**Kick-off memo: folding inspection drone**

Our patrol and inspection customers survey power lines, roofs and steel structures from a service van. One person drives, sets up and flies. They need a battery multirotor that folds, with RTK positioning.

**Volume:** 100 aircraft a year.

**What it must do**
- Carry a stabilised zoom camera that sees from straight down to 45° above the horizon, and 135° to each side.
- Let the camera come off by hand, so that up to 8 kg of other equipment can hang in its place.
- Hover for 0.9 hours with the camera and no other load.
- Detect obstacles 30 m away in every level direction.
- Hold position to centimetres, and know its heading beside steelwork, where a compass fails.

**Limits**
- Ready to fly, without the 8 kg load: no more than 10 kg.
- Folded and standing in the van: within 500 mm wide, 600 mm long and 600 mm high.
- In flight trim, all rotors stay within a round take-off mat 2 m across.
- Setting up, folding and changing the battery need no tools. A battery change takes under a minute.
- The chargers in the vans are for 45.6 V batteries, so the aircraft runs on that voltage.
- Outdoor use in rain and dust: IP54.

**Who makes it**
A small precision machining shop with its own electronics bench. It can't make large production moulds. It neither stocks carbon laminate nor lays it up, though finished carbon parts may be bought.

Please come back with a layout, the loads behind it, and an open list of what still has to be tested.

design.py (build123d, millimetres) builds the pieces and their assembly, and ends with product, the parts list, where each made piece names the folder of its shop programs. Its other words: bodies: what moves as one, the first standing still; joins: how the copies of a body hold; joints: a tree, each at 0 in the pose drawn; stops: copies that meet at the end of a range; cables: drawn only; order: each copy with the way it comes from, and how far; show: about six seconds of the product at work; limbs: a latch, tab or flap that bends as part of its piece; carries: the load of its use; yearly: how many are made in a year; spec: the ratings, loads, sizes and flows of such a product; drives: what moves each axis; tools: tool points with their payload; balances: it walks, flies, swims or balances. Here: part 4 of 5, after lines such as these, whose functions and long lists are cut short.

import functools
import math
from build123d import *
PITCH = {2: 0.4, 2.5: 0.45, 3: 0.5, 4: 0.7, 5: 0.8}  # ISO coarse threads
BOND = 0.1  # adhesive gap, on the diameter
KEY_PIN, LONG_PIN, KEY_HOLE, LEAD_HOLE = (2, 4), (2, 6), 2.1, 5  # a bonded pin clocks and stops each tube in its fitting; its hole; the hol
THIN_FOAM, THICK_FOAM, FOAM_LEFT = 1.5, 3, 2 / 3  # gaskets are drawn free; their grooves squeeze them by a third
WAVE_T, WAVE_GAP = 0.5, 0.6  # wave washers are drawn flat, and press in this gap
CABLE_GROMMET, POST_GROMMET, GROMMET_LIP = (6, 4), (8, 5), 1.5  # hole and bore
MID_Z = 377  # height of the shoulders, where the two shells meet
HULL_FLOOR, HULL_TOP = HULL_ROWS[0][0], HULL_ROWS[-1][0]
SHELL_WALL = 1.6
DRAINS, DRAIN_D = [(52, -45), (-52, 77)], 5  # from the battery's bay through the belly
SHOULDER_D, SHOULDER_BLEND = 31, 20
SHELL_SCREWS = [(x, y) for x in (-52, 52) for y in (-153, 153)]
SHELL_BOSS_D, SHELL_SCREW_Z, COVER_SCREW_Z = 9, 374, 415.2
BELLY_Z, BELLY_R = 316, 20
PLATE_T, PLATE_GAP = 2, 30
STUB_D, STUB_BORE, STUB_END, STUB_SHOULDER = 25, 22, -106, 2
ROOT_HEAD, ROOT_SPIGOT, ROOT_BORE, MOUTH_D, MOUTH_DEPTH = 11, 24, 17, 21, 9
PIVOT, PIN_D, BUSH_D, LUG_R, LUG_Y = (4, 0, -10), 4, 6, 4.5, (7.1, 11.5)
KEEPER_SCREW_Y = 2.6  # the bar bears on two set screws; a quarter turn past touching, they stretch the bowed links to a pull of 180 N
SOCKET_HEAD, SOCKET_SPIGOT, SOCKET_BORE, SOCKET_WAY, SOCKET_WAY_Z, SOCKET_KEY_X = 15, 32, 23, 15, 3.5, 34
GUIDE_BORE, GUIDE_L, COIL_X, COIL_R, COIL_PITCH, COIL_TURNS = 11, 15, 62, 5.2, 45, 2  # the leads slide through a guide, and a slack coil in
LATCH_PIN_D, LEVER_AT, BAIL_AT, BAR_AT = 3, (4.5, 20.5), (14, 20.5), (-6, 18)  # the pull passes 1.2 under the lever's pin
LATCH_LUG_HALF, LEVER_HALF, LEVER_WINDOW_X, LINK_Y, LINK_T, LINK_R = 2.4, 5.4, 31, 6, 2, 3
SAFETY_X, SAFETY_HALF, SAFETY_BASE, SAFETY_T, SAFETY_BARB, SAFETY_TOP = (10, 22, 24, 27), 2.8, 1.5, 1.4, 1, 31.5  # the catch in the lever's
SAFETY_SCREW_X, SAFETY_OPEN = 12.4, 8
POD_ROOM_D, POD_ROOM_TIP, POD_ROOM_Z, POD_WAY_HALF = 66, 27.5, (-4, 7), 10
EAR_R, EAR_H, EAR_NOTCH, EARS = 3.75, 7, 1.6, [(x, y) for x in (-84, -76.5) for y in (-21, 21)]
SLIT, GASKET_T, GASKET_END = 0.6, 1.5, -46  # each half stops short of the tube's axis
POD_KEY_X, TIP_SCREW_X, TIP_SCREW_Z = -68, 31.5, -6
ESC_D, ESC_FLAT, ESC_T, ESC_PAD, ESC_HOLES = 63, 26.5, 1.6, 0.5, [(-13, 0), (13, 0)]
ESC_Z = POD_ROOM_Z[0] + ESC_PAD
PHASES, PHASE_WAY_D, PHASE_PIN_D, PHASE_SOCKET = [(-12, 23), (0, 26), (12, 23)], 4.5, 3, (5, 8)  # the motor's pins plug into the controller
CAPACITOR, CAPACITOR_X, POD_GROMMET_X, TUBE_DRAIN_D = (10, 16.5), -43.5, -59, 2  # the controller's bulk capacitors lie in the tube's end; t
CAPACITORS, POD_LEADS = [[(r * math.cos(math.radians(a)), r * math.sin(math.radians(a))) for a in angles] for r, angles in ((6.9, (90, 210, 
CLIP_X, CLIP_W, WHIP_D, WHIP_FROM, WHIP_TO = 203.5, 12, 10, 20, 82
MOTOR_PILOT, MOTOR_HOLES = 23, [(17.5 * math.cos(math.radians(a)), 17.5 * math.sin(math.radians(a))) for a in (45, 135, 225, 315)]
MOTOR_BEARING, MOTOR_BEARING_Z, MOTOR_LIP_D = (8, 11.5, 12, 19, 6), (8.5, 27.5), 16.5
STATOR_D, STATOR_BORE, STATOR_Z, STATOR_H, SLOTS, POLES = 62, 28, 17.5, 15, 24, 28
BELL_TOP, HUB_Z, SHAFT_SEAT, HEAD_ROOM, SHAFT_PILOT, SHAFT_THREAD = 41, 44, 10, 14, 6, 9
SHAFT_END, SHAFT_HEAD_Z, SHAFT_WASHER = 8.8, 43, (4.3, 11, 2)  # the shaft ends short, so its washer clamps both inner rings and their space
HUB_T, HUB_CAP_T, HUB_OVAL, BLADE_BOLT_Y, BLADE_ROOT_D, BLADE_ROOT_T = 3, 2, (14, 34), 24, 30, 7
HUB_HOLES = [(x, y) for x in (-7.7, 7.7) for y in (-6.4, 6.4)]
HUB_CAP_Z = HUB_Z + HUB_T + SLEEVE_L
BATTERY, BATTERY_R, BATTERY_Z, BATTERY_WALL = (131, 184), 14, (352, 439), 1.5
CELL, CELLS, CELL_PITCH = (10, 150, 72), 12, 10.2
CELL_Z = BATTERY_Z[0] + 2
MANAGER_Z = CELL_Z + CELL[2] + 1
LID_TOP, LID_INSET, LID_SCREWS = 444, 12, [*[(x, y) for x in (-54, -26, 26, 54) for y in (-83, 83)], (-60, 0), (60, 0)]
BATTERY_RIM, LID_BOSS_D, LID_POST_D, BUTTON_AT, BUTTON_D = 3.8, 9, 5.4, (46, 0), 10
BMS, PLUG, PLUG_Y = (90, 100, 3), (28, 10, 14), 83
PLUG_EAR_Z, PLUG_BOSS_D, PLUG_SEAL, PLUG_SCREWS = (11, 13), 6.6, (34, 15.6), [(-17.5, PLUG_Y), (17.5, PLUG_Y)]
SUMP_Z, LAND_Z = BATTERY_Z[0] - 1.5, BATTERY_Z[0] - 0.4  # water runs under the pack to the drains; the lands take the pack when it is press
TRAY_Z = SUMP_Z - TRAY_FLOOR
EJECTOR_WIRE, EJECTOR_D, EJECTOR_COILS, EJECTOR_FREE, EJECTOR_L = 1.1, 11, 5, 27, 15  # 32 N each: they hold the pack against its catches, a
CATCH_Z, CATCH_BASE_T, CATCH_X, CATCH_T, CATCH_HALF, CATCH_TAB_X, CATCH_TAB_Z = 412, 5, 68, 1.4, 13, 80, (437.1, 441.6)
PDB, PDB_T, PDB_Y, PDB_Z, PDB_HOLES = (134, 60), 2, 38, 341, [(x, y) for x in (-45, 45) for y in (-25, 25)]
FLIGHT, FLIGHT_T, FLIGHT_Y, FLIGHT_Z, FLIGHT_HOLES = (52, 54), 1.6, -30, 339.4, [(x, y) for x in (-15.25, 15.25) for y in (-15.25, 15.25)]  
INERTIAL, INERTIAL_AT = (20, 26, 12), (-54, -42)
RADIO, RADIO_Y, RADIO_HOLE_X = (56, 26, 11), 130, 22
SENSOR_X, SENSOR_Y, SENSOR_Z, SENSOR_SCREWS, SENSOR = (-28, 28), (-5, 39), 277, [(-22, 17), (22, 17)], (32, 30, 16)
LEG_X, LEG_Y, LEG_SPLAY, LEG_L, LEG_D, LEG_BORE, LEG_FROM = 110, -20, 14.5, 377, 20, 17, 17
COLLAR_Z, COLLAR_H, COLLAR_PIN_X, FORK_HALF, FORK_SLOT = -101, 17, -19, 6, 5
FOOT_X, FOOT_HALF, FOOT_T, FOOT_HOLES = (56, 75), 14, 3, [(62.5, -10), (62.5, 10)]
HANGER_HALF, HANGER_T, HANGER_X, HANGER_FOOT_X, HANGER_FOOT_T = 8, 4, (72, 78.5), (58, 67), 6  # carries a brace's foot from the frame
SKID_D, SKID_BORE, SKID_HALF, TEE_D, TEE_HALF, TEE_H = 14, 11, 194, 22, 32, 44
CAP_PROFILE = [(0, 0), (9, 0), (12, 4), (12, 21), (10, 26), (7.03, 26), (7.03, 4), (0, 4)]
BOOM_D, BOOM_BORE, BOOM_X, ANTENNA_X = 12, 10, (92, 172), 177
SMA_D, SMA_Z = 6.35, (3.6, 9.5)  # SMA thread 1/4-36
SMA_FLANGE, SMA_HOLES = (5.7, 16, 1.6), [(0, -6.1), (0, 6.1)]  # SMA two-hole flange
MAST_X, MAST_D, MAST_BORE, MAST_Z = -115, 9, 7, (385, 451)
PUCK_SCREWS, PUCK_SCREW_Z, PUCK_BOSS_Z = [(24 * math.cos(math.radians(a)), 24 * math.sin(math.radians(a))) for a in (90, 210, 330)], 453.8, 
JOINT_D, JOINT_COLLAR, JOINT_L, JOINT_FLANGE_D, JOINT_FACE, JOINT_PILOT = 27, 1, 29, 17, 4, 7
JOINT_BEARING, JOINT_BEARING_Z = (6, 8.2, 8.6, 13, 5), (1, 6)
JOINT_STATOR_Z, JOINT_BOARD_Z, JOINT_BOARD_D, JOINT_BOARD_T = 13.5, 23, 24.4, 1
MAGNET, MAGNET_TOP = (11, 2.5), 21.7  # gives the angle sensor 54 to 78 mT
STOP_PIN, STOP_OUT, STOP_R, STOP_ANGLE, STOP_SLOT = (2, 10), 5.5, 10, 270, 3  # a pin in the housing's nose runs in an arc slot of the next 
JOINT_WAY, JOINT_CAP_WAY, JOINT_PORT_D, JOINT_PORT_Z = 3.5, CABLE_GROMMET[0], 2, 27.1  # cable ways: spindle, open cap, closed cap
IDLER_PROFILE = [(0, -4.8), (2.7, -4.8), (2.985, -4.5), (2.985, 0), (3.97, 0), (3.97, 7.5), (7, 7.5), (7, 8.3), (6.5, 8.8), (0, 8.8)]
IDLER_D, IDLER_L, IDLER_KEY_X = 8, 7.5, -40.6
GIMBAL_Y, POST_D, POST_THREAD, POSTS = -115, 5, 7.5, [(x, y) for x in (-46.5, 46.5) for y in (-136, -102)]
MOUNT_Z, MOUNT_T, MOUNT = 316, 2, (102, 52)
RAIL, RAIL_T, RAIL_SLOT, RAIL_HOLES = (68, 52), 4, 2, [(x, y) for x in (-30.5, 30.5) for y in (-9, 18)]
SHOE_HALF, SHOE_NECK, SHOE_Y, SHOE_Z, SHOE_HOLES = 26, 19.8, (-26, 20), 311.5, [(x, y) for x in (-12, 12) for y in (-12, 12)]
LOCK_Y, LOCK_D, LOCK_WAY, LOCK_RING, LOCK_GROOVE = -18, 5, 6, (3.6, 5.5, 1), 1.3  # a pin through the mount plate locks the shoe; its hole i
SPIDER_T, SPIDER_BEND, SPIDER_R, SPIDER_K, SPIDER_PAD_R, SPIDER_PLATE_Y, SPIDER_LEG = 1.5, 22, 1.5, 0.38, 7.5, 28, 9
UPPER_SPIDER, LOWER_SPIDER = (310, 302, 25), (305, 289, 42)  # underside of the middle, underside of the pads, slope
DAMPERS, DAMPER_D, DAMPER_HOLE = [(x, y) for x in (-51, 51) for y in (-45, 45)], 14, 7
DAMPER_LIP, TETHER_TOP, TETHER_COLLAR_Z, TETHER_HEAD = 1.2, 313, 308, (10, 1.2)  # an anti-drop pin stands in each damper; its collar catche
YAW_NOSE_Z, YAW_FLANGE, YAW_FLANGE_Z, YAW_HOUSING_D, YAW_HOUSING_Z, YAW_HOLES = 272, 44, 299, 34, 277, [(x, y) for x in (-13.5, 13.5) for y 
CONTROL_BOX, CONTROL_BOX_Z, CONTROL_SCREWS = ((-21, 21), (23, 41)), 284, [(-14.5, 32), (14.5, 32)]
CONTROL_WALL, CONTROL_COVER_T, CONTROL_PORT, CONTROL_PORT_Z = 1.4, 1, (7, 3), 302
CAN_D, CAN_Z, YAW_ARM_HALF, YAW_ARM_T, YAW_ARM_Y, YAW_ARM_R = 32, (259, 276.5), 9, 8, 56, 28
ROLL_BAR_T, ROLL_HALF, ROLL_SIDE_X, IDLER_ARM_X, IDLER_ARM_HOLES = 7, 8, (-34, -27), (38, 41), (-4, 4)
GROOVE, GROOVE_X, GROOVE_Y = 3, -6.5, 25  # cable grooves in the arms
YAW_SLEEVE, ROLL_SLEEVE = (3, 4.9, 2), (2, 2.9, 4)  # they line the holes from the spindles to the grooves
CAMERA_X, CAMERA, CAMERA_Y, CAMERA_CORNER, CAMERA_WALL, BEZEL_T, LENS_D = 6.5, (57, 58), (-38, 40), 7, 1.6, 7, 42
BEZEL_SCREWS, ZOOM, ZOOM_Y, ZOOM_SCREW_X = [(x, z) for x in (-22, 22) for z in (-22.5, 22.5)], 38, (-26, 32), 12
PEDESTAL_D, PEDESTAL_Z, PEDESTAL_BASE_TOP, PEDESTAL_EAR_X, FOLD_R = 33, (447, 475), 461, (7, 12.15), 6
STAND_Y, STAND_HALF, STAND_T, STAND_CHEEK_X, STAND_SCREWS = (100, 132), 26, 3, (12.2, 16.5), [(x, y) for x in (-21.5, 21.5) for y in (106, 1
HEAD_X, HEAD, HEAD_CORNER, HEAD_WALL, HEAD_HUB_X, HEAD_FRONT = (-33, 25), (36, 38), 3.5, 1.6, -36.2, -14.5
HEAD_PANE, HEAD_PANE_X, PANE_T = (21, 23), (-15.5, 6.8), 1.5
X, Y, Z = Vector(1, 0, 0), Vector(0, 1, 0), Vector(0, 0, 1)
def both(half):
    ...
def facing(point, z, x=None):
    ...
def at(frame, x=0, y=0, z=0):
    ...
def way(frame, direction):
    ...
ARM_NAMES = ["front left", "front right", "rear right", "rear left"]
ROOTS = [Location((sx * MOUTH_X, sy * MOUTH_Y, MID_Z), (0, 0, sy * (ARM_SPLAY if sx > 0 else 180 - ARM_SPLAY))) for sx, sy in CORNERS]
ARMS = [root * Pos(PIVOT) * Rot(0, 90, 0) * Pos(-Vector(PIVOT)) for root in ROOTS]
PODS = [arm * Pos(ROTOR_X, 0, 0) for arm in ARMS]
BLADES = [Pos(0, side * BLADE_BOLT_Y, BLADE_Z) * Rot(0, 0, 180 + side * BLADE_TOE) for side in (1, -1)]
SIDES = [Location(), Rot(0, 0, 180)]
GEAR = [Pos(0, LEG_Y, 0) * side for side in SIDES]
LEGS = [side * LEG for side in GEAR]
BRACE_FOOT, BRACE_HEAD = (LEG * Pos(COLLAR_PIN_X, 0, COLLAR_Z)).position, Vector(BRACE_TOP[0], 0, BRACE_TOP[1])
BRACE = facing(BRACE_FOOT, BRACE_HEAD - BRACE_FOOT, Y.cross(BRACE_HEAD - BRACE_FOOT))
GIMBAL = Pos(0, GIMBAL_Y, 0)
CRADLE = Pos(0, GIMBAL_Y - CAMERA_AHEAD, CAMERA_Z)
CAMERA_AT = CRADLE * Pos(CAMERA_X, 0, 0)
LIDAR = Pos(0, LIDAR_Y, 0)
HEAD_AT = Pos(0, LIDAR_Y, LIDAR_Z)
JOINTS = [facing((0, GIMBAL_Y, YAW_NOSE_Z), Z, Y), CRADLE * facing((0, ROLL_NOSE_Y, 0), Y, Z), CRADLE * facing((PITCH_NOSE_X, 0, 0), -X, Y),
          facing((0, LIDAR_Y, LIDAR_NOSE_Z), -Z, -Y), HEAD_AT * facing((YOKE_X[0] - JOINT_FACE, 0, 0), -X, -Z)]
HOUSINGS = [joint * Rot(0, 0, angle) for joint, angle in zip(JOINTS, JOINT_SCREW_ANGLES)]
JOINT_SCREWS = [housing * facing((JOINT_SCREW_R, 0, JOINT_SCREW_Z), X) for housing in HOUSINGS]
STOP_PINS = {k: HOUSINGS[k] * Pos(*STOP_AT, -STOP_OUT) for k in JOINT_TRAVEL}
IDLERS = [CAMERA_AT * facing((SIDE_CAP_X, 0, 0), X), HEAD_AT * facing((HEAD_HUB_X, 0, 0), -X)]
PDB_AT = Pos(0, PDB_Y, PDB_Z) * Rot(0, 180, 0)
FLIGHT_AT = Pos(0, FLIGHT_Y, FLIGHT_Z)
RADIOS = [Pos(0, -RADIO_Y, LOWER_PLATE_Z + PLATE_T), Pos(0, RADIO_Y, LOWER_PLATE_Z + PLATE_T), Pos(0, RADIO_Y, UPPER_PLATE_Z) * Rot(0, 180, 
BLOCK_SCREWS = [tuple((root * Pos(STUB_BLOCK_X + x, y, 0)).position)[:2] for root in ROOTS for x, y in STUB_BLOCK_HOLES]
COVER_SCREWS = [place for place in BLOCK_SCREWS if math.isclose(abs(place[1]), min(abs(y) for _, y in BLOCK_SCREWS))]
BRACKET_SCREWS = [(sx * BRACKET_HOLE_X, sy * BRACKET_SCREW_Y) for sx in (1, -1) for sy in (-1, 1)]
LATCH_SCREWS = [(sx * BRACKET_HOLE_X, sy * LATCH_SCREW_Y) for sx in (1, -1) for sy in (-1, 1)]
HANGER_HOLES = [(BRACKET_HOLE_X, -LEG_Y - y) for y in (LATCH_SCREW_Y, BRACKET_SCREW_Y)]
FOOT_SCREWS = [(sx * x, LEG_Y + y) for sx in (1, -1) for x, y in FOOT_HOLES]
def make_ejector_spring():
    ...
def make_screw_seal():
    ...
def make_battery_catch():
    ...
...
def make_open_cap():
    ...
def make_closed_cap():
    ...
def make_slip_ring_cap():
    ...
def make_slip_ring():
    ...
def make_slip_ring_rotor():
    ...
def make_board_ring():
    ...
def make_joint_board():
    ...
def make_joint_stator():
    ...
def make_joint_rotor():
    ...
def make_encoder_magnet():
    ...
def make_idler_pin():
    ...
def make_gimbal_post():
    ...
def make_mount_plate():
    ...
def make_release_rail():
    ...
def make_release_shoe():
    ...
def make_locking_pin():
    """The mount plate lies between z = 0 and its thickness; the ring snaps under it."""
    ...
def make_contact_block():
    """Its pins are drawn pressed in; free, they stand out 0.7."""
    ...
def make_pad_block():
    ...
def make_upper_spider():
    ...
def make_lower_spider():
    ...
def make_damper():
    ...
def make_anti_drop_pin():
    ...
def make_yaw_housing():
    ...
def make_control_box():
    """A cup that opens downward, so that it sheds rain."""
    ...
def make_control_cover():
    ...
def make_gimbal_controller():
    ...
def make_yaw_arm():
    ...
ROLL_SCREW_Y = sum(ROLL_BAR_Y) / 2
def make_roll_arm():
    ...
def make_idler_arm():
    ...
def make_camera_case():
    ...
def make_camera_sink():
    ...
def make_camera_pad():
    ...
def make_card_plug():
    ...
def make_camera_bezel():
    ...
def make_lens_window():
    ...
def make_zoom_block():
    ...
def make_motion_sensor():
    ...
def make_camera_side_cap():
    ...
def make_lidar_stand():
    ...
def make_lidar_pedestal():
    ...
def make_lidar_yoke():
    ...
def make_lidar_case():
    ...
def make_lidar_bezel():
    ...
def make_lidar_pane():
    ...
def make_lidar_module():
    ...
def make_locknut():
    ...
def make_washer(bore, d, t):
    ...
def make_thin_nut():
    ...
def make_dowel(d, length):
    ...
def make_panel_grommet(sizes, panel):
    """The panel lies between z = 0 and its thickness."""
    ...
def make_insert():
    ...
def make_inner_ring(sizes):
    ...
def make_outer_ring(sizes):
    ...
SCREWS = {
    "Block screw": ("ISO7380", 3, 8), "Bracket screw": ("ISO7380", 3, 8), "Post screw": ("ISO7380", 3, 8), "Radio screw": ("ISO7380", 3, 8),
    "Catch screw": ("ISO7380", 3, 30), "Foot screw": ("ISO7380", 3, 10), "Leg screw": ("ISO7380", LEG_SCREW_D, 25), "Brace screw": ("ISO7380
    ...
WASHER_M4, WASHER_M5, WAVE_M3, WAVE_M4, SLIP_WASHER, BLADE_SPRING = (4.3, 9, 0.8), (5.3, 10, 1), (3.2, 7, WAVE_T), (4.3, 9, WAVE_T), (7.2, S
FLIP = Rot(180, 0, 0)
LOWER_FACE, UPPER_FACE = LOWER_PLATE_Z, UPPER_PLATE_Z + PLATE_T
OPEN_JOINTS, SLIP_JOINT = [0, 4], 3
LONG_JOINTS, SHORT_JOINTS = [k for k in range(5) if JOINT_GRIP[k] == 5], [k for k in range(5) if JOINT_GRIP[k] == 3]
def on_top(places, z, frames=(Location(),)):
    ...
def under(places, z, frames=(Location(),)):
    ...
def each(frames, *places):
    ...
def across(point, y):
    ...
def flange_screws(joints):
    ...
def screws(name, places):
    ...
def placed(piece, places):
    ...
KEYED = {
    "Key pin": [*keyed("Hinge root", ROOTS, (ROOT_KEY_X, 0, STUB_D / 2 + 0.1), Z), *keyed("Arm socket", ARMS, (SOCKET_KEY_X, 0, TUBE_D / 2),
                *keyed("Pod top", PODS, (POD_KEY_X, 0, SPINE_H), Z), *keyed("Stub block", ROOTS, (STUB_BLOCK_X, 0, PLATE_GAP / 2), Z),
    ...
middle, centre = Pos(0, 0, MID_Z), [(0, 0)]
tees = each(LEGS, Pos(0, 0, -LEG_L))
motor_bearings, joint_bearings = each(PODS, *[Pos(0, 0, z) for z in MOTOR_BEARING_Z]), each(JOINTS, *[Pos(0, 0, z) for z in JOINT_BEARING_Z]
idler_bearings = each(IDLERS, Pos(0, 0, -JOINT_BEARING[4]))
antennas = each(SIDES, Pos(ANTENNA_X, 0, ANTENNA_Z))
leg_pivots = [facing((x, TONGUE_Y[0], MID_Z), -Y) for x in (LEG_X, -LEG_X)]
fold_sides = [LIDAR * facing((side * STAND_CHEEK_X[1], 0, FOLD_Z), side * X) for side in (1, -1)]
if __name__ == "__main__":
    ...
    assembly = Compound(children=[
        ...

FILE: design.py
        Pos(0, PLUG_Y, LAND_Z) * make_battery_plug(),  # Battery plug-1
        *placed(make_ejector_spring(), on_top(DRAINS, BATTERY_Z[0] - EJECTOR_L)),  # Ejector spring
        *placed(make_screw_seal(), [*on_top(LATCH_SCREWS, CATCH_Z - THIN_FOAM * FOAM_LEFT), *under(COVER_SCREWS, UPPER_FACE + THIN_FOAM * FOAM_LEFT)]),  # Screw seal
        *placed(make_battery_catch(), SIDES),  # Battery catch
        PDB_AT * make_power_board(),  # Power board-1
        FLIGHT_AT * make_flight_board(),  # Flight board-1
        Pos(*INERTIAL_AT, TRAY_Z) * make_inertial_unit(),  # Inertial unit-1
        RADIOS[0] * make_radio(),  # RTK receiver-1
        RADIOS[1] * make_radio(),  # Link radio-1
        RADIOS[2] * make_radio(),  # Modem-1
        Location() * make_battery_case(),  # Battery case-1
        Location() * make_battery_lid(),  # Battery lid-1
        Pos(0, 0, BATTERY_Z[1] - THIN_FOAM * FOAM_LEFT) * make_lid_gasket(),  # Lid gasket-1
        Pos(*BUTTON_AT, LID_TOP) * make_button_boot(),  # Button boot-1
        *placed(make_cell(), on_top([((k - (CELLS - 1) / 2) * CELL_PITCH, 0) for k in range(CELLS)], CELL_Z)),  # Cell
        Pos(0, 0, MANAGER_Z) * make_battery_manager(),  # Battery manager-1
        Pos(0, PLUG_Y, BATTERY_Z[0]) * make_battery_socket(),  # Battery socket-1
        *placed(make_arm_socket(), ARMS),  # Arm socket
        *placed(make_lead_guide(), each(ARMS, facing((SOCKET_HEAD + 1 - GUIDE_L, 0, SOCKET_WAY_Z), X))),  # Lead guide
        *placed(make_hinge_bush(), each(ARMS, facing(PIVOT, Y))),  # Hinge bush
        *placed(make_latch_lever(), ARMS),  # Latch lever
        *placed(make_safety_catch(), ARMS),  # Safety catch
        *placed(make_dowel(LATCH_PIN_D, 10), each(ARMS, across(LEVER_AT, -5))),  # Lever pin
        *placed(make_washer(*WAVE_M3), each(ARMS, *[across(LEVER_AT, y - WAVE_T / 2) for y in both(LATCH_LUG_HALF + WAVE_GAP / 2)])),  # Lever washer
        *placed(make_washer(*WAVE_M3), each(ARMS, *[across(BAIL_AT, y - WAVE_T / 2) for y in both(LEVER_HALF + WAVE_GAP / 2)])),  # Bail washer
        *placed(make_latch_link(), each(ARMS, *[across(BAR_AT, y) * Rot(0, 0, -LINK_SLOPE) for y in (-LINK_Y - LINK_T, LINK_Y)])),  # Latch link
        *placed(make_dowel(LATCH_PIN_D, 16), each(ARMS, across(BAIL_AT, -8))),  # Bail pin
        *placed(make_dowel(LATCH_PIN_D, 16), each(ARMS, across(BAR_AT, -8))),  # Latch bar
        *placed(make_front_arm_tube(), ARMS[:2]),  # Front arm tube
        *placed(make_rear_arm_tube(), ARMS[2:]),  # Rear arm tube
        *placed(make_dowel(*KEY_PIN), [place for _, place in KEYED["Key pin"]]),  # Key pin
        *placed(make_dowel(*LONG_PIN), [place for _, place in KEYED["Long key pin"]]),  # Long key pin
        *placed(make_pod_grommet(), each(PODS, facing((POD_GROMMET_X, 0, 0), X, Y))),  # Pod grommet
        *placed(make_supply_capacitor(), each(PODS, *[facing((CAPACITOR_X, v, w), -X) for v, w in CAPACITORS])),  # Supply capacitor
        *placed(make_whip_clip(), each(ARMS[2:], Pos(CLIP_X, 0, 0))),  # Whip clip
        *placed(make_whip_antenna(), each(ARMS[2:], Pos(CLIP_X, 0, 0))),  # Whip antenna
        *placed(make_pod_top(), PODS),  # Pod top
        *placed(make_heat_sink(), PODS),  # Heat sink

        *placed(make_pod_gasket(), on_top(centre, -GASKET_T / 2, PODS)),  # Pod gasket
        *placed(make_washer(3.1, 6, 2 * SLIT), on_top([(TIP_SCREW_X, 0)], -SLIT, PODS)),  # Tip shim
        *placed(make_position_light(), PODS),  # Position light
        *placed(make_thermal_pad(), on_top(centre, POD_ROOM_Z[0], PODS)),  # Thermal pad
        *placed(make_motor_controller(), on_top(centre, ESC_Z, PODS)),  # Motor controller
        *placed(make_motor_base(), PODS),  # Motor base
        *placed(make_washer(PHASE_PIN_D, PHASE_WAY_D - BOND, 6.5), on_top(PHASES, POD_ROOM_Z[1] - 0.5, PODS)),  # Lead sleeve
        *placed(make_phase_pin(), on_top(PHASES, 0, PODS)),  # Phase pin
        *placed(make_phase_socket(), on_top(PHASES, ESC_Z + ESC_T, PODS)),  # Phase socket
        *placed(make_motor_stator(), on_top(centre, STATOR_Z, PODS)),  # Motor stator
        *placed(make_motor_winding(), on_top(centre, STATOR_Z, PODS)),  # Motor winding
        *placed(make_inner_ring(MOTOR_BEARING), motor_bearings),  # Motor bearing inner
        *placed(make_outer_ring(MOTOR_BEARING), motor_bearings),  # Motor bearing outer
        *placed(make_bearing_spacer(), on_top(centre, MOTOR_BEARING_Z[0] + MOTOR_BEARING[4], PODS)),  # Bearing spacer
        *placed(make_shaft_spacer(), on_top(centre, MOTOR_BEARING_Z[0] + MOTOR_BEARING[4], PODS)),  # Shaft spacer
        *placed(make_motor_bell(), PODS),  # Motor bell
        *placed(make_magnet_ring(), PODS),  # Magnet ring
        *placed(make_motor_shaft(), PODS),  # Motor shaft
        *placed(make_shaft_washer(), under(centre, MOTOR_BEARING_Z[0], PODS)),  # Shaft washer
        *placed(make_hub_plate(), on_top(centre, HUB_Z, PODS)),  # Hub plate
        *placed(make_hub_cap(), on_top(centre, HUB_CAP_Z, PODS)),  # Hub cap
        *placed(make_left_hand_blade(), each(PODS[0::2], *BLADES)),  # Left-hand blade
        *placed(make_right_hand_blade(), each(PODS[1::2], *BLADES)),  # Right-hand blade
        *placed(make_blade_sleeve(), on_top(BLADE_BOLTS, HUB_Z + HUB_T, PODS)),  # Blade sleeve
        *placed(make_washer(*SLIP_WASHER), on_top(BLADE_BOLTS, HUB_Z + HUB_T, PODS)),  # Lower slip washer
        *placed(make_washer(*SLIP_WASHER), under(BLADE_BOLTS, HUB_CAP_Z - WAVE_GAP, PODS)),  # Upper slip washer
        *placed(make_washer(*BLADE_SPRING), on_top(BLADE_BOLTS, HUB_CAP_Z - WAVE_GAP, PODS)),  # Blade spring
        *placed(make_washer(*WASHER_M4), on_top(BLADE_BOLTS, HUB_CAP_Z + HUB_CAP_T, PODS)),  # Nut washer
        *placed(make_locknut(), on_top(BLADE_BOLTS, HUB_CAP_Z + HUB_CAP_T + WASHER_M4[2], PODS)),  # Blade nut
        *placed(make_leg_socket(), LEGS),  # Leg socket
        *placed(make_washer(*WASHER_M5), leg_pivots),  # Leg washer
        *placed(make_leg_tube(), LEGS),  # Leg tube
        *placed(make_leg_collar(), each(LEGS, Pos(0, 0, COLLAR_Z))),  # Leg collar
        *placed(make_brace(), each(GEAR, BRACE)),  # Brace
        *placed(make_brace_foot(), GEAR),  # Brace foot
        *placed(make_brace_hanger(), GEAR),  # Brace hanger
        *placed(make_skid_tee(), tees),  # Skid tee
        *placed(make_skid_tube(), tees),  # Skid tube
        *placed(make_skid_cap(), each(tees, *[facing((0, side * (SKID_HALF + CAP_PROFILE[-1][1]), 0), -side * Y) for side in (-1, 1)])),  # Skid cap
        middle * make_right_boom(),  # Right boom-1
        middle * SIDES[1] * make_left_boom(),  # Left boom-1
        *placed(make_antenna_foot(), each(SIDES, Pos(ANTENNA_X, 0, MID_Z))),  # Antenna foot
        *placed(make_antenna_jack(), antennas),  # Antenna jack
        *placed(make_rtk_antenna(), antennas),  # RTK antenna
        Pos(MAST_X, 0, MID_Z) * make_mast_foot(),  # Mast foot-1
        Pos(MAST_X, 0, 0) * make_mast(),  # Mast-1
        Pos(MAST_X, 0, 0) * make_puck_base(),  # Puck base-1
        Pos(MAST_X, 0, 0) * make_puck_lid(),  # Puck lid-1
        Pos(MAST_X, 0, MAST_Z[1] + 2) * make_puck_receiver(),  # Puck receiver-1
        *placed(make_joint_housing(), HOUSINGS),  # Joint housing
        *placed(make_joint_spindle(), JOINTS),  # Joint spindle
        *placed(make_inner_ring(JOINT_BEARING), joint_bearings),  # Joint bearing inner
        *placed(make_outer_ring(JOINT_BEARING), joint_bearings),  # Joint bearing outer
        *placed(make_joint_stator(), on_top(centre, JOINT_STATOR_Z, JOINTS)),  # Joint stator
        *placed(make_joint_rotor(), on_top(centre, JOINT_STATOR_Z, JOINTS)),  # Joint rotor
        *placed(make_encoder_magnet(), on_top(centre, MAGNET_TOP - MAGNET[1], JOINTS)),  # Encoder magnet
        *placed(make_dowel(*STOP_PIN), STOP_PINS.values()),  # Stop pin
        *placed(make_board_ring(), JOINTS),  # Board ring
        *placed(make_joint_board(), under(centre, JOINT_BOARD_Z + JOINT_BOARD_T, JOINTS)),  # Joint board
        *placed(make_open_cap(), [JOINTS[k] for k in OPEN_JOINTS]),  # Open cap
        *placed(make_closed_cap(), JOINTS[1:3]),  # Closed cap
        JOINTS[SLIP_JOINT] * make_slip_ring_cap(),  # Slip ring cap-1
        JOINTS[SLIP_JOINT] * make_slip_ring(),  # Slip ring-1
        JOINTS[SLIP_JOINT] * make_slip_ring_rotor(),  # Slip ring rotor-1
        *placed(make_panel_grommet(CABLE_GROMMET, 1), under(centre, JOINT_L, [JOINTS[k] for k in OPEN_JOINTS])),  # Cap grommet
        *placed(make_washer(2, JOINT_WAY - BOND, 5), under(centre, 0, JOINTS)),  # Spindle grommet
        *placed(make_idler_pin(), IDLERS),  # Idler pin
        *placed(make_inner_ring(JOINT_BEARING), idler_bearings),  # Idler bearing inner
        *placed(make_outer_ring(JOINT_BEARING), idler_bearings),  # Idler bearing outer
        *placed(make_gimbal_post(), on_top(POSTS, MOUNT_Z + MOUNT_T)),  # Gimbal post
        GIMBAL * Pos(0, 0, MOUNT_Z) * make_mount_plate(),  # Mount plate-1
        GIMBAL * make_release_rail(),  # Release rail-1
        GIMBAL * make_release_shoe(),  # Release shoe-1
        GIMBAL * Pos(0, LOCK_Y, MOUNT_Z) * make_locking_pin(),  # Locking pin-1
        GIMBAL * Pos(0, LOCK_Y, MOUNT_Z - LOCK_RING[2]) * make_washer(*LOCK_RING),  # Locking ring-1
        *placed(make_insert(), under(SHOE_HOLES, SHOE_Z, [GIMBAL])),  # Shoe insert
        GIMBAL * Pos(0, 0, MOUNT_Z) * make_contact_block(),  # Contact block-1
        GIMBAL * Pos(0, 0, MOUNT_Z) * FLIP * make_pad_block(),  # Pad block-1
        GIMBAL * make_upper_spider(),  # Upper spider-1
        GIMBAL * make_lower_spider(),  # Lower spider-1
        *placed(make_damper(), on_top(DAMPERS, LOWER_SPIDER[1] + SPIDER_T, [GIMBAL])),  # Damper
        *placed(make_anti_drop_pin(), on_top(DAMPERS, 0, [GIMBAL])),  # Anti-drop pin
        *placed(make_washer(2.2, *TETHER_HEAD), on_top(DAMPERS, TETHER_COLLAR_Z, [GIMBAL])),  # Anti-drop collar
        GIMBAL * make_yaw_housing(),  # Yaw housing-1
        GIMBAL * make_control_box(),  # Control box-1
        GIMBAL * make_control_cover(),  # Control cover-1
        GIMBAL * Pos(0, CONTROL_SCREWS[0][1], CONTROL_BOX_Z + 2 * CONTROL_COVER_T) * make_gimbal_controller(),  # Gimbal controller-1
        GIMBAL * make_yaw_arm(),  # Yaw arm-1
        GIMBAL * Pos(0, 0, CAN_Z[0] + (YAW_ARM_T + GROOVE) / 2) * make_washer(*YAW_SLEEVE),  # Yaw sleeve-1
        CRADLE * make_roll_arm(),  # Roll arm-1
        CRADLE * Pos(0, ROLL_SCREW_Y, ROLL_HALF - 2 - ROLL_SLEEVE[2]) * make_washer(*ROLL_SLEEVE),  # Roll sleeve-1
        CRADLE * make_idler_arm(),  # Idler arm-1
        CAMERA_AT * make_camera_case(),  # Camera case-1
        CAMERA_AT * make_camera_bezel(),  # Camera bezel-1
        CAMERA_AT * Pos(0, CAMERA_Y[0] - BEZEL_T + 3, 0) * make_lens_window(),  # Lens window-1
        CAMERA_AT * make_zoom_block(),  # Zoom block-1
        CAMERA_AT * Pos(0, 0, ZOOM / 2) * make_camera_pad(),  # Camera pad-1
        CAMERA_AT * make_camera_sink(),  # Camera sink-1
        CAMERA_AT * Pos(0, 0, -ZOOM / 2) * FLIP * make_motion_sensor(),  # Motion sensor-1
        CAMERA_AT * make_camera_side_cap(),  # Camera side cap-1
        CAMERA_AT * make_card_plug(),  # Card plug-1
        Location() * make_lidar_stand(),  # Lidar stand-1
        LIDAR * make_lidar_pedestal(),  # Lidar pedestal-1
        *placed(make_washer(*WASHER_M4), fold_sides),  # Fold washer
        *placed(make_washer(*WAVE_M4), on_top(centre, WASHER_M4[2], fold_sides)),  # Wave washer
        *placed(make_thin_nut(), under(centre, PEDESTAL_EAR_X[0] - STAND_CHEEK_X[1], fold_sides)),  # Fold nut
        LIDAR * make_lidar_yoke(),  # Lidar yoke-1
        HEAD_AT * make_lidar_case(),  # Lidar case-1
        HEAD_AT * make_lidar_bezel(),  # Lidar bezel-1
        *placed(make_lidar_pane(), each([HEAD_AT], *[across((x, 0), 0.3 - HEAD[0] / 2) for x in HEAD_PANE_X])),  # Lidar pane
        HEAD_AT * make_lidar_module(),  # Lidar module-1
        *screws("Block screw", [*under(BLOCK_SCREWS, LOWER_FACE), *on_top([place for place in BLOCK_SCREWS if place not in COVER_SCREWS], UPPER_FACE)]),  # Block screw
        *screws("Cover screw", on_top(COVER_SCREWS, COVER_SCREW_Z)),  # Cover screw
        *screws("Bracket screw", [*under([(x, y) for x, y in (*BRACKET_SCREWS, *LATCH_SCREWS) if y > 0], LOWER_FACE), *on_top(BRACKET_SCREWS, UPPER_FACE)]),  # Bracket screw
        *screws("Hanger screw", under(HANGER_HOLES, LOWER_FACE - HANGER_T, GEAR)),  # Hanger screw
        *screws("Post screw", [*on_top(POSTS, LOWER_FACE + PLATE_T), *under(POSTS, MOUNT_Z)]),  # Post screw
        *screws("Radio screw", under([(x, 0) for x in both(RADIO_HOLE_X)], -PLATE_T, RADIOS)),  # Radio screw
        *screws("Catch screw", on_top(LATCH_SCREWS, CATCH_Z + CATCH_BASE_T)),  # Catch screw
        *screws("Foot screw", under(FOOT_SCREWS, BELLY_Z - FOOT_T)),  # Foot screw
        *screws("Leg screw", on_top(centre, WASHER_M5[2], leg_pivots)),  # Leg screw
        *screws("Brace screw", each(GEAR, *[facing(end - FORK_HALF * Y, -Y) for end in (BRACE_FOOT, BRACE_HEAD)])),  # Brace screw
        *screws("Shell screw", under(SHELL_SCREWS, SHELL_SCREW_Z)),  # Shell screw
        *screws("Board screw", [*on_top(PDB_HOLES, PDB_T, [PDB_AT]), *under(FLIGHT_HOLES, 0, [FLIGHT_AT])]),  # Board screw
        *screws("Sensor screw", on_top(SENSOR_SCREWS, BELLY_Z + SHELL_WALL)),  # Sensor screw
        *screws("Lid screw", on_top(LID_SCREWS, BATTERY_Z[1] + 2)),  # Lid screw
        *screws("Stand screw", on_top(STAND_SCREWS, HULL_TOP + STAND_T)),  # Stand screw
        *screws("Plug screw", under(PLUG_SCREWS, LAND_Z - PLUG_EAR_Z[1])),  # Plug screw
        *screws("Socket screw", on_top(PLUG_SCREWS, BATTERY_Z[0] + PLUG_EAR_Z[1])),  # Socket screw
        *screws("Jack screw", on_top(SMA_HOLES, SMA_FLANGE[2], antennas)),  # Jack screw
        *screws("Puck screw", under(PUCK_SCREWS, PUCK_SCREW_Z, [Pos(MAST_X, 0, 0)])),  # Puck screw
        *screws("Keeper screw", each(ROOTS, *[facing((BAR_AT[0] + LATCH_PIN_D / 2 + SCREWS["Keeper screw"][2], y, BAR_AT[1]), X) for y in both(KEEPER_SCREW_Y)])),  # Keeper screw
        *screws("Safety screw", on_top([(SAFETY_SCREW_X, 0)], SHOULDER_D / 2 + SAFETY_BASE, ARMS)),  # Safety screw
        *screws("Joint screw", JOINT_SCREWS),  # Joint screw
        *screws("Pin screw", [HEAD_AT * facing((IDLER_KEY_X, IDLER_PROFILE[4][0] + SCREWS["Pin screw"][2], 0), Y)]),  # Pin screw
        *screws("Clamp screw", on_top(EARS, EAR_H, PODS)),  # Clamp screw
        *screws("Tip screw", under([(TIP_SCREW_X, 0)], TIP_SCREW_Z, PODS)),  # Tip screw
        *screws("Motor screw", under(MOTOR_HOLES, POD_ROOM_Z[1], PODS)),  # Motor screw
        *screws("Controller screw", on_top(ESC_HOLES, ESC_Z + ESC_T, PODS)),  # Controller screw
        *screws("Shaft screw", under(centre, MOTOR_BEARING_Z[0] - SHAFT_WASHER[2], PODS)),  # Shaft screw
        *screws("Hub screw", on_top(HUB_HOLES, HUB_Z + HUB_T, PODS)),  # Hub screw
        *screws("Blade bolt", under(BLADE_BOLTS, HUB_Z, PODS)),  # Blade bolt
        *screws("Long flange screw", flange_screws(LONG_JOINTS)),  # Long flange screw
        *screws("Short flange screw", flange_screws(SHORT_JOINTS)),  # Short flange screw
        *screws("Rail screw", on_top(RAIL_HOLES, MOUNT_Z + MOUNT_T, [GIMBAL])),  # Rail screw
        *screws("Shoe screw", under(SHOE_HOLES, UPPER_SPIDER[0], [GIMBAL])),  # Shoe screw
        *screws("Yaw screw", on_top(YAW_HOLES, LOWER_SPIDER[0] + SPIDER_T, [GIMBAL])),  # Yaw screw
        *screws("Box screw", on_top(CONTROL_SCREWS, LOWER_SPIDER[0] + SPIDER_T, [GIMBAL])),  # Box screw
        *screws("Bezel screw", [CAMERA_AT * facing((x, CAMERA_Y[0] - 2, z), -Y) for x, z in BEZEL_SCREWS]),  # Bezel screw
        *screws("Zoom screw", [CAMERA_AT * facing((x, CAMERA_Y[1], 0), Y) for x in both(ZOOM_SCREW_X)]),  # Zoom screw
        *screws("Idler screw", [CRADLE * facing((IDLER_ARM_X[1], ROLL_SCREW_Y, z), X) for z in IDLER_ARM_HOLES]),  # Idler screw
        *screws("Fold screw", on_top(centre, WASHER_M4[2] + WAVE_GAP, fold_sides)),  # Fold screw
    ])


# ---------------------------------------------------------------- product

RED, BLACK, GREY, CARBON = "#e62d17 paint", "#23272a plastic", "#4a5356 plastic", "#3a4346 plastic"
DARK, ANODISED, LIGHT, BRIGHT = "#30373a anodised", "#454d50 anodised", "#6f787b anodised", "aluminium"
NYLON, LAMINATE, ALLOY, STRONG_ALLOY, STAINLESS = "PA12", "phenolic laminate", "aluminium 6061-T6", "aluminium 7075-T6", "stainless steel 303"
# The foam is closed-cell EPDM, self-adhesive on one side; the thermal pad is ceramic-filled, 3 W/m K; the lidar's panes pass infrared
# The boards are conformally coated. Sealant closes each fixed grommet and port round its leads, and beds the gimbal's leads in their grooves, the brace feet and the sensor housing
# Leads pass the grommets before their crimped contacts go into the plugs. Over each hinge they lie in a braided sleeve, and slide freely in the guide
FOAM = ("foam", "black rubber")
MADE = {
    "Lower plate": (STRONG_ALLOY, ANODISED), "Upper plate": (STRONG_ALLOY, ANODISED), "Upper shell": (NYLON, RED), "Lower shell": (NYLON, RED), "Window bezel": (NYLON, "#9aa3a6 paint"),
    "Window pane": ("acrylic", "#1c2530 plastic"), "Sensor housing": (NYLON, GREY), "Stub block": (ALLOY, ANODISED),
    "Hinge root": (STRONG_ALLOY, LIGHT), "Hinge pin": ("alloy steel 42CrMo4", "nickel"), "Frame web": (STRONG_ALLOY, ANODISED), "Lead guide": (NYLON, BLACK),
    "Side bracket": (STRONG_ALLOY, ANODISED), "Battery tray": (NYLON, BLACK),
    "Battery catch": (NYLON, BLACK), "Power board": ("FR4", "green"), "Flight board": ("FR4", "green"), "Battery case": (NYLON, GREY), "Battery lid": (NYLON, GREY),
    "Arm socket": (STRONG_ALLOY, ANODISED), "Hinge bush": ("phosphor bronze", "bronze"), "Latch lever": (STRONG_ALLOY, "#8b9496 anodised"), "Latch link": ("stainless spring steel 301", "stainless steel"),
    "Front arm tube": (LAMINATE, CARBON), "Rear arm tube": (LAMINATE, CARBON), "Whip clip": (NYLON, BLACK), "Pod top": (ALLOY, DARK), "Heat sink": (ALLOY, DARK),
    "Position light": ("acrylic", "#59625f plastic"), "Pod gasket": ("silicone", "black rubber"), "Thermal pad": ("silicone", "grey rubber"), "Motor controller": ("FR4", "green"), "Motor base": (ALLOY, DARK),
    "Bearing spacer": (ALLOY, BRIGHT), "Motor bell": (STRONG_ALLOY, DARK), "Motor shaft": (STAINLESS, "stainless steel"), "Hub plate": (STRONG_ALLOY, BRIGHT),
    "Hub cap": (STRONG_ALLOY, BRIGHT), "Leg socket": (ALLOY, ANODISED), "Leg collar": (ALLOY, ANODISED), "Brace": (ALLOY, ANODISED),
    "Brace foot": (ALLOY, ANODISED), "Skid tee": (NYLON, GREY), "Skid cap": ("rubber EPDM", "#4a5356 rubber"), "Right boom": (LAMINATE, CARBON),
    "Left boom": (LAMINATE, CARBON), "Antenna foot": (NYLON, GREY), "Mast foot": (NYLON, BLACK), "Mast": (LAMINATE, CARBON), "Puck base": (NYLON, RED), "Puck lid": (NYLON, RED),
    "Joint housing": (ALLOY, DARK), "Joint spindle": (STRONG_ALLOY, BRIGHT), "Joint board": ("FR4", "green"), "Open cap": (ALLOY, DARK),
    "Closed cap": (ALLOY, DARK), "Idler pin": (STRONG_ALLOY, ANODISED), "Gimbal post": (ALLOY, BRIGHT), "Mount plate": (ALLOY, ANODISED), "Release rail": (ALLOY, ANODISED),
    "Release shoe": ("acetal (POM)", BLACK), "Upper spider": ("aluminium 5052-H32", LIGHT), "Lower spider": ("aluminium 5052-H32", LIGHT),
    "Yaw housing": (ALLOY, ANODISED), "Control box": (NYLON, RED), "Yaw arm": (ALLOY, DARK), "Roll arm": (ALLOY, DARK), "Idler arm": (ALLOY, DARK),
    "Camera case": (NYLON, GREY), "Camera bezel": (NYLON, GREY), "Camera side cap": (NYLON, GREY), "Lidar stand": (NYLON, GREY), "Lidar pedestal": (ALLOY, ANODISED),
    "Lidar yoke": (NYLON, "#6f787b paint"), "Lidar case": (NYLON, "#6f787b paint"), "Lidar bezel": (NYLON, "#6f787b paint"), "Lidar pane": ("acrylic", "#050607 plastic"),
    "Brace hanger": (STRONG_ALLOY, ANODISED), "Shaft spacer": (STAINLESS, "stainless steel"), "Shaft washer": ("stainless steel 304", "stainless steel"), "Blade sleeve": (STAINLESS, "stainless steel"),
    "Pod grommet": ("rubber EPDM", "black rubber"), "End gasket": FOAM, "Front side gasket": FOAM, "Rear side gasket": FOAM, "Shoulder seal": FOAM, "Tongue seal": FOAM, "Bay gasket": FOAM,
    "Plug gasket": FOAM, "Lid gasket": FOAM, "Screw seal": FOAM, "Ejector spring": ("stainless steel 304", "stainless steel"), "Board ring": (LAMINATE, BLACK), "Slip ring cap": (ALLOY, DARK),
    "Camera sink": (ALLOY, ANODISED), "Camera pad": ("silicone", "grey rubber"), "Safety catch": (NYLON, BLACK), "Control cover": (NYLON, RED),
    "Locking pin": (STAINLESS, "stainless steel")}


def unit(name, material, finish, grams, threads=()):
    return {"bought": name, "material": material, "finish": finish, "grams": grams, **({"threads": list(threads)} if threads else {})}


def panel_grommet(sizes, panel, grams):
    return {**unit(f"rubber grommet for {'an' if sizes[0] == 8 else 'a'} {sizes[0]} mm hole, {sizes[0]} x {sizes[1]}, {panel} mm panel", "rubber", "black rubber", grams), "flexible": True}


def carbon_tube(d, bore, length, grams):
    return unit(f"carbon tube {d} x {bore} x {length}, cut and drilled", "carbon fibre and epoxy", CARBON, grams)


def hardened_dowel(length, grams):
    return unit(f"hardened dowel pin {LATCH_PIN_D} m6 x {length}, steel, ISO 8734", "hardened stainless steel, 56 HRC", "ground steel", grams)


def thread(d, start, end, male=False, pitch=None):
    return {"male": male, "d": d, "pitch": pitch or PITCH[d], "from": list(start), "to": list(end)}


SMA_THREAD = [(0, 0, z) for z in SMA_Z]
RADIO_THREADS = [thread(3, (x, 0, 0), (x, 0, 7)) for x in both(RADIO_HOLE_X)]
OUTRUNNER, FRAMELESS = "outrunner motor kit 6215, stator and magnet ring, 180 KV, 12S, 60 A", "frameless torque motor 25 x 5, bore 6, 0.04 N m, 12 V"
BLADE = "folding propeller blade, 308 from its pivot, 7.9 inch pitch, bore 7, carbon fibre, "
HARNESS = "sealed push-pull hybrid connector, keyed, 2 x 60 A, 4 signal contacts and coax, IP67, "
CAPSULE = "capsule slip ring 5.9 x 10, 6 circuits of 1 A"  # two circuits each for 12 V, ground and bus
CONTACTS = "spring contact connector, 10 poles at 1.27, 2 A a pole, "  # three poles each for 12 V and ground, two for CAN, two for video
SLIP = unit("thrust washer 7.2 x 20 x 0.5", "acetal (POM)", BLACK, 0.2)
BOUGHT = {
    "Status lamp": unit("RGB status lamp module 5 V 0.5 W", "FR4", BLACK, 2),
    "Stub tube": carbon_tube(STUB_D, STUB_BORE, -ROOT_HEAD - STUB_END, 17), "Leg tube": carbon_tube(LEG_D, LEG_BORE, LEG_L - TEE_D // 2 - LEG_FROM, 49),
    "Skid tube": carbon_tube(SKID_D, SKID_BORE, 2 * SKID_HALF, 37),
    "Locking ring": {**unit("O-ring 3.5 x 1", "rubber EPDM", "black rubber", 0.02), "flexible": True},
    "Ground sensor": unit("optical flow and range sensor module, 12 m, 5 V 0.6 W", "ABS", BLACK, 14),
    "Hinge clip": {"bought": "DIN6799 3.2"}, "Shoe insert": {"bought": "INSERT M3x4"}, "Leg washer": {"bought": "ISO7089 M5"},
    **{name: {"bought": f"ISO2338 {d}x{length}"} for name, (d, length) in (("Key pin", KEY_PIN), ("Long key pin", LONG_PIN), ("Stop pin", STOP_PIN))},
    "Post grommet": panel_grommet(POST_GROMMET, 1.5, 0.33), "Shell grommet": panel_grommet(CABLE_GROMMET, 1.5, 0.23), "Plate grommet": panel_grommet(CABLE_GROMMET, PLATE_T, 0.24),
    "Cap grommet": panel_grommet(CABLE_GROMMET, 1, 0.22), "Spindle grommet": unit("cable sleeve 3.4 x 2 x 5", "rubber EPDM", "black rubber", 0.04),
    "Yaw sleeve": unit("cable sleeve 4.9 x 3 x 2", "rubber EPDM", "black rubber", 0.03), "Roll sleeve": unit("cable sleeve 2.9 x 2 x 4", "rubber EPDM", "black rubber", 0.02),
    "Button boot": unit("switch boot 10 mm", "silicone", "black rubber", 0.2), "Card plug": unit("dust plug for a 15 x 5 opening", "silicone", "black rubber", 0.3),
    "Supply capacitor": unit("hybrid polymer capacitor 180 uF 63 V, 10 x 16.5, 5.5 A ripple at 105 C", "aluminium", BRIGHT, 1.9),
    "Harness socket": unit(HARNESS + "socket", "PA6-GF30 V0", BLACK, 6), "Harness plug": unit(HARNESS + "plug", "PA6-GF30 V0", BLACK, 6),
    "Phase pin": unit("bullet contact pin 3 mm, 60 A peak", "copper alloy", "gold", 0.9), "Phase socket": unit("bullet contact socket 3 mm, 60 A peak, surface mount", "copper alloy", "gold", 0.9),
    "Tip shim": unit("shim ring 3 x 6 x 1.2, steel, DIN 988", "stainless steel 304", "stainless steel", 0.2),
    "Battery plug": unit("blade battery connector 150 A, anti-spark, plug", "PA6-GF30 V0", BLACK, 11),
    "Battery socket": unit("blade battery connector 150 A, anti-spark, socket with contacts that float 0.5", "PA6-GF30 V0", BLACK, 11),
    "Inertial unit": unit("inertial measurement unit with three sensors on a damped, weighted carrier, 5 V 0.5 W", "aluminium", BLACK, 20),
    "RTK receiver": unit("dual-antenna RTK receiver module 5 V 1.5 W", "aluminium", BRIGHT, 24, RADIO_THREADS),
    "Link radio": unit("2.4 GHz control and video link module 12 V 5 W", "aluminium", BRIGHT, 28, RADIO_THREADS),
    "Modem": unit("4G modem module 5 V 2 W", "aluminium", BRIGHT, 22, RADIO_THREADS),
    "Cell": unit("high-voltage lithium polymer pouch cell 3.8 V 14 Ah 10C", "lithium polymer", BRIGHT, 220),
    "Battery manager": unit("12S battery management and protection board 140 A, with 150 A fuse, balancer, thermistor and power switch", "FR4", "green", 55),
    "Lever pin": hardened_dowel(10, 0.55), "Bail pin": hardened_dowel(16, 0.89), "Latch bar": hardened_dowel(16, 0.89),
    "Lever washer": {"bought": "DIN137 M3"}, "Bail washer": {"bought": "DIN137 M3"},
    "Whip antenna": unit("rod antenna 2.4 GHz and 4G, 62 mm", "TPE", "#15181a plastic", 6),
    "Motor stator": unit(OUTRUNNER, "laminated silicon steel", "steel", 105), "Motor winding": unit(OUTRUNNER, "copper", "copper", 62),
    "Magnet ring": unit(OUTRUNNER, "steel ring with neodymium magnets", "nickel", 58),
    "Lead sleeve": unit("insulating bush 4.4 x 3 x 6.5", "rubber EPDM", "black rubber", 0.06),
    "Motor bearing inner": {"bought": "BEARING 698"}, "Motor bearing outer": {"bought": "BEARING 698"},
    "Nut washer": {"bought": "ISO7089 M4"}, "Blade nut": {"bought": "ISO10511 M4"},
    "Left-hand blade": unit(BLADE + "counterclockwise", "carbon fibre and epoxy", "#566164 paint", 32),
    "Right-hand blade": unit(BLADE + "clockwise", "carbon fibre and epoxy", "#566164 paint", 32),
    "Lower slip washer": SLIP, "Upper slip washer": SLIP,
    "Blade spring": unit("wave spring washer 7.2 x 14, 1.5 free, 60 N at 0.6", "stainless spring steel 301", "stainless steel", 0.2),
    "Antenna jack": unit("SMA jack with two-hole flange", "brass", "gold", 3, [thread(SMA_D, *SMA_THREAD, True, 0.706)]),
    "RTK antenna": unit("helix GNSS antenna with SMA plug and grip collar", "ASA", "#3d4548 plastic", 22, [thread(SMA_D, *SMA_THREAD, False, 0.706)]),
    "Puck receiver": unit("GNSS receiver module with patch antenna and two compasses, 5 V 0.4 W", "FR4", "green", 14),
    "Joint bearing inner": {"bought": "BEARING 686"}, "Joint bearing outer": {"bought": "BEARING 686"},
    "Idler bearing inner": {"bought": "BEARING 686"}, "Idler bearing outer": {"bought": "BEARING 686"},
    "Joint stator": unit(FRAMELESS, "laminated silicon steel and copper", "copper", 12), "Joint rotor": unit(FRAMELESS, "steel ring with neodymium magnets", "nickel", 4),
    "Encoder magnet": unit("diametral ring magnet 11 x 6 x 2.5, N45", "neodymium", "nickel", 1.2),
    "Slip ring": unit(CAPSULE, "PC and gold contacts", BLACK, 1), "Slip ring rotor": unit(CAPSULE, "PC and gold contacts", BLACK, 0.3),
    "Contact block": unit(CONTACTS + "pins", "PBT-GF30", BLACK, 1), "Pad block": unit(CONTACTS + "pads", "PBT-GF30", BLACK, 1),
    "Anti-drop pin": unit("gimbal anti-drop pin 3 x 26", "PA66", BLACK, 0.3), "Anti-drop collar": unit("push-on collar 10 x 1.2 for an anti-drop pin", "PA66", BLACK, 0.1),
    "Damper": unit("gimbal damper ball 14 x 12", "silicone", "#4a5356 rubber", 1.3),
    "Gimbal controller": unit("three-axis gimbal controller module with CAN, 12 V 1 W", "FR4", "green", 5),
    "Lens window": unit("optical glass window 42 x 2", "glass", "clear", 7),
    "Zoom block": unit("zoom camera block 6.7-134.5 mm, 12 MP, 4K, microSD, 12 V 4 W", "magnesium and glass", "#4b5a72 plastic", 110,
                       [thread(2.5, (x, ZOOM_Y[1], 0), (x, ZOOM_Y[1] - 6, 0)) for x in both(ZOOM_SCREW_X)]),
    "Motion sensor": unit("six-axis inertial sensor module with regulator and bus interface, 5 to 12 V, 0.2 W", "FR4", "green", 1),
    "Fold washer": {"bought": "ISO7089 M4"}, "Wave washer": {"bought": "DIN137 M4"}, "Fold nut": {"bought": "ISO4035 M4"},
    "Lidar module": unit("single-point lidar module 40 m, 50 Hz, 5 to 12 V, 1 W", "PC", BLACK, 9),
    **{name: {"bought": f"{standard} {'' if standard == 'TAPPING' else 'M'}{d}x{length}"} for name, (standard, d, length) in SCREWS.items()},
    "Pin screw": unit("thread-forming set screw M3 x 6", "stainless steel 304", "stainless steel", 0.25, [thread(3, (0, 0, 0), (0, 0, -6), True, -PITCH[3])])}


def nth(k, name, count=1):
    """The copies of a piece that belong to the kth arm, side or joint."""
    return [f"{name}-{k * count + i + 1}" for i in range(count)]


def one(k, name):
    return f"{name}-{k + 1}"


def firsts(*names):
    return [one(0, name) for name in names]


def tube_of(k):
    return one(k % 2, "Front arm tube" if k < 2 else "Rear arm tube")


def blades_of(k):
    return nth(k // 2, "Right-hand blade" if k % 2 else "Left-hand blade", 2)


def cap_of(k):
    return "Slip ring cap-1" if k == SLIP_JOINT else one(OPEN_JOINTS.index(k), "Open cap") if k in OPEN_JOINTS else one(k - 1, "Closed cap")


def stop_pin_of(k):
    return [one(list(STOP_PINS).index(k), "Stop pin")] if k in STOP_PINS else []


KEY_PINS = [(one(i, name), fitting, place) for name, pins in KEYED.items() for i, (fitting, place) in enumerate(pins)]


def keys_in(*fittings):
    return [pin for pin, fitting, _ in KEY_PINS if fitting in fittings]


def cap_grommet_of(k):
    return [one(OPEN_JOINTS.index(k), "Cap grommet")] if k in OPEN_JOINTS else []

def flange_screws_of(k):
    return nth(LONG_JOINTS.index(k), "Long flange screw", 3) if k in LONG_JOINTS else nth(SHORT_JOINTS.index(k), "Short flange screw", 3)


def joint_case(k):
    return [*[one(k, name) for name in ("Joint housing", "Joint stator", "Board ring", "Joint board", "Joint screw")], *nth(k, "Joint bearing outer", 2), cap_of(k), *cap_grommet_of(k), *stop_pin_of(k)]


def joint_output(k):
    return [*[one(k, name) for name in ("Joint spindle", "Joint rotor", "Encoder magnet", "Spindle grommet")], *nth(k, "Joint bearing inner", 2), *flange_screws_of(k)]


def arm_bodies(k):
    name = ARM_NAMES[k]
    return {
        f"{name} arm": [*[one(k, n) for n in ("Arm socket", "Lead guide", "Hinge bush", "Lever pin", "Pod top", "Heat sink", "Pod gasket", "Position light", "Thermal pad", "Motor controller", "Motor base", "Motor stator",
                                              "Motor winding", "Bearing spacer", "Tip screw", "Tip shim", "Pod grommet", "Safety catch", "Safety screw")],
                        tube_of(k), *keys_in(one(k, "Arm socket"), one(k, "Pod top")), *nth(k, "Clamp screw", 4), *nth(k, "Lever washer", 2),
                        *[copy for n in ("Supply capacitor", "Lead sleeve", "Phase pin", "Phase socket") for copy in nth(k, n, 3)],
                        *nth(k, "Motor screw", 4), *nth(k, "Controller screw", 2), *nth(k, "Motor bearing outer", 2), *([one(k - 2, "Whip clip"), one(k - 2, "Whip antenna")] if k > 1 else [])],
        f"{name} lever": [one(k, "Latch lever")],
        f"{name} bail": [*nth(k, "Latch link", 2), *nth(k, "Bail washer", 2), one(k, "Bail pin"), one(k, "Latch bar")],
        f"{name} rotor": [*[one(k, n) for n in ("Motor bell", "Magnet ring", "Motor shaft", "Shaft spacer", "Shaft washer", "Shaft screw", "Hub plate", "Hub cap")], *nth(k, "Hub screw", 4),
                          *[c for n in ("Motor bearing inner", "Blade bolt", "Blade sleeve", "Lower slip washer", "Upper slip washer", "Blade spring", "Nut washer", "Blade nut") for c in nth(k, n, 2)]],
        **{f"{name} blade {i + 1}": [blade] for i, blade in enumerate(blades_of(k))}}


BODIES = {
    "frame": ["Lower plate-1"],
    **{name: body for k in range(4) for name, body in arm_bodies(k).items()},
    "gimbal yoke": [*joint_output(0), *firsts("Yaw arm", "Yaw sleeve"), *joint_case(1)],
    "gimbal fork": [*joint_output(1), *firsts("Roll arm", "Roll sleeve", "Idler arm", "Idler pin", "Idler bearing inner"), *nth(0, "Idler screw", 2), *joint_case(2)],
    "camera": [*joint_output(2), *firsts("Camera case", "Camera bezel", "Lens window", "Zoom block", "Camera pad", "Camera sink", "Motion sensor", "Camera side cap", "Card plug", "Idler bearing outer"),
               *nth(0, "Bezel screw", 4), *nth(0, "Zoom screw", 2)],
    "lidar pedestal": ["Lidar pedestal-1", "Slip ring-1", *joint_case(3), *[copy for name in ("Fold screw", "Fold washer", "Wave washer", "Fold nut") for copy in nth(0, name, 2)]],
    "lidar yoke": ["Lidar yoke-1", "Slip ring rotor-1", *joint_output(3), *joint_output(4), "Idler pin-2", "Pin screw-1", "Idler bearing inner-2"],
    "lidar head": [*firsts("Lidar case", "Lidar bezel", "Lidar module"), *nth(0, "Lidar pane", 2), *joint_case(4), "Idler bearing outer-2"]}


def arm_joins(k):
    pairs = [("Stub tube", "Stub block", "glue"), ("Hinge root", "Stub tube", "glue"), ("Hinge clip", "Hinge pin", "snap"), ("Hinge bush", "Arm socket", "glue"),
             ("Lever pin", "Arm socket", "press"), ("Motor stator", "Motor base", "glue"), ("Magnet ring", "Motor bell", "glue"), ("Motor shaft", "Motor bell", "press"),
             ("Position light", "Pod top", "glue"), ("Shoulder seal", "Stub tube", "glue"), ("Harness socket", "Hinge root", "glue"), ("Harness plug", "Harness socket", "snap"),
             ("Lead guide", "Arm socket", "glue")]
    threes = [("Supply capacitor", "Pod grommet", "glue"), ("Lead sleeve", "Motor base", "glue"), ("Phase pin", "Motor winding", "solder"), ("Phase socket", "Motor controller", "solder")]
    return [*[[one(k, a), one(k, b), how] for a, b, how in pairs], [one(k, "Arm socket"), tube_of(k), "glue"], *[[one(k, half), tube_of(k), "clamp"] for half in ("Pod top", "Heat sink")],
            [one(k, "Pod grommet"), tube_of(k), "glue"], *[[one(k, "Frame web"), plate, "glue"] for plate in firsts("Lower plate", "Upper plate")],
            *[[copy, one(k, b), how] for a, b, how in threes for copy in nth(k, a, 3)],
            *[[one(k, pin), link, "press"] for pin in ("Bail pin", "Latch bar") for link in nth(k, "Latch link", 2)],
            *[[ring, one(k, "Motor base"), "press"] for ring in nth(k, "Motor bearing outer", 2)],
            *[[ring, one(k, "Motor shaft"), "press"] for ring in nth(k, "Motor bearing inner", 2)]]


def side_joins(k):
    pairs = [("Leg tube", "Leg socket"), ("Leg collar", "Leg tube"), ("Skid tee", "Leg tube"), ("Skid tube", "Skid tee"), ("Whip antenna", "Whip clip"), ("Tongue seal", "Side bracket")]
    boom = ("Right boom-1", "Left boom-1")[k]
    return [*[[one(k, a), one(k, b), "glue"] for a, b in pairs], [boom, one(k, "Side bracket"), "glue"], [one(k, "Antenna foot"), boom, "glue"],
            [one(k, "Whip clip"), tube_of(k + 2), "glue"], *[[cap, one(k, "Skid tube"), "glue"] for cap in nth(k, "Skid cap", 2)],
            *[[one(k, f"{name} gasket"), "Lower shell-1", "glue"] for name in ("End", "Front side", "Rear side")],
            [one(k, "Idler bearing outer"), ("Camera side cap-1", "Lidar case-1")[k], "glue"], [one(k, "Lidar pane"), "Lidar bezel-1", "glue"],
            [one(k, "Ejector spring"), "Battery tray-1", "glue"]]


def joint_joins(k):
    housing, spindle = one(k, "Joint housing"), one(k, "Joint spindle")
    return [[one(k, "Joint stator"), housing, "glue"], [cap_of(k), housing, "glue"], [one(k, "Joint board"), one(k, "Board ring"), "glue"], [one(k, "Joint rotor"), spindle, "glue"],
            *[[copy, housing, "glue"] for copy in (one(k, "Board ring"), *stop_pin_of(k))],
            [one(k, "Encoder magnet"), spindle, "glue"], *[[ring, housing, "glue"] for ring in nth(k, "Joint bearing outer", 2)],
            *[[ring, spindle, "press"] for ring in nth(k, "Joint bearing inner", 2)],
            [one(k, "Spindle grommet"), spindle, "glue"], *[[grommet, cap_of(k), "snap"] for grommet in cap_grommet_of(k)]]


GLUED = [("Window bezel", "Lower shell"), ("Window pane", "Window bezel"), ("Status lamp", "Lower shell"), ("Ground sensor", "Sensor housing"), ("Bay gasket", "Battery tray"),
         ("Plug gasket", "Battery tray"), ("Lid gasket", "Battery case"), ("Idler pin", "Idler arm"), ("Contact block", "Mount plate"),
         ("Mast foot", "Left boom"), ("Mast", "Mast foot"), ("Puck base", "Mast"), ("Puck receiver", "Puck base"),
         ("Gimbal controller", "Control cover"), ("Control cover", "Control box"), ("Lens window", "Camera bezel"), ("Motion sensor", "Zoom block"), ("Camera side cap", "Camera case"), ("Lidar bezel", "Lidar case"),
         ("Lidar module", "Lidar case"), ("Yaw sleeve", "Yaw arm"), ("Roll sleeve", "Roll arm"), ("Inertial unit", "Battery tray"), ("Camera sink", "Camera case"), ("Slip ring", "Slip ring cap")]
JOINS = [*[join for k in range(4) for join in arm_joins(k)], *[join for k in range(2) for join in side_joins(k)], *[join for k in range(5) for join in joint_joins(k)],
         *[[*firsts(a, b), "glue"] for a, b in GLUED], ["Card plug-1", "Camera case-1", "snap"], ["Button boot-1", "Battery lid-1", "snap"], ["Plate grommet-1", "Upper plate-1", "snap"], ["Shell grommet-3", "Upper shell-1", "snap"],
         *[[grommet, "Lower shell-1", "snap"] for grommet in (*nth(0, "Post grommet", 4), *nth(0, "Shell grommet", 2))],
         *[[insert, "Release shoe-1", "press"] for insert in nth(0, "Shoe insert", 4)],  # knurled, and set hot
         *[[cell, to, how] for cell in nth(0, "Cell", CELLS) for to, how in (("Battery case-1", "glue"), ("Battery manager-1", "solder"))],  # on foam tape; the pack is changed as one
         *[[pin, fitting, "glue"] for pin, fitting, _ in KEY_PINS], ["Slip ring rotor-1", one(SLIP_JOINT, "Joint spindle"), "glue"],
         *[[one(k, "Anti-drop pin"), one(k, name), how] for k in range(4) for name, how in (("Damper", "press"), ("Anti-drop collar", "snap"))],
         *[[damper, spider, "snap"] for damper in nth(0, "Damper", 4) for spider in firsts("Upper spider", "Lower spider")],
         *[["Battery case-1", catch, "snap"] for catch in nth(0, "Battery catch", 2)], ["Release shoe-1", "Release rail-1", "snap"],
         *[["Locking ring-1", to, "snap"] for to in firsts("Locking pin", "Mount plate")]]


def hinge(name, on, moves, frame, point, axis, span=None, **more):
    return {"name": name, "type": "hinge", "on": on, "moves": moves, "at": at(frame, *point), "axis": way(frame, axis), **({"range": list(span)} if span else {}), **more}
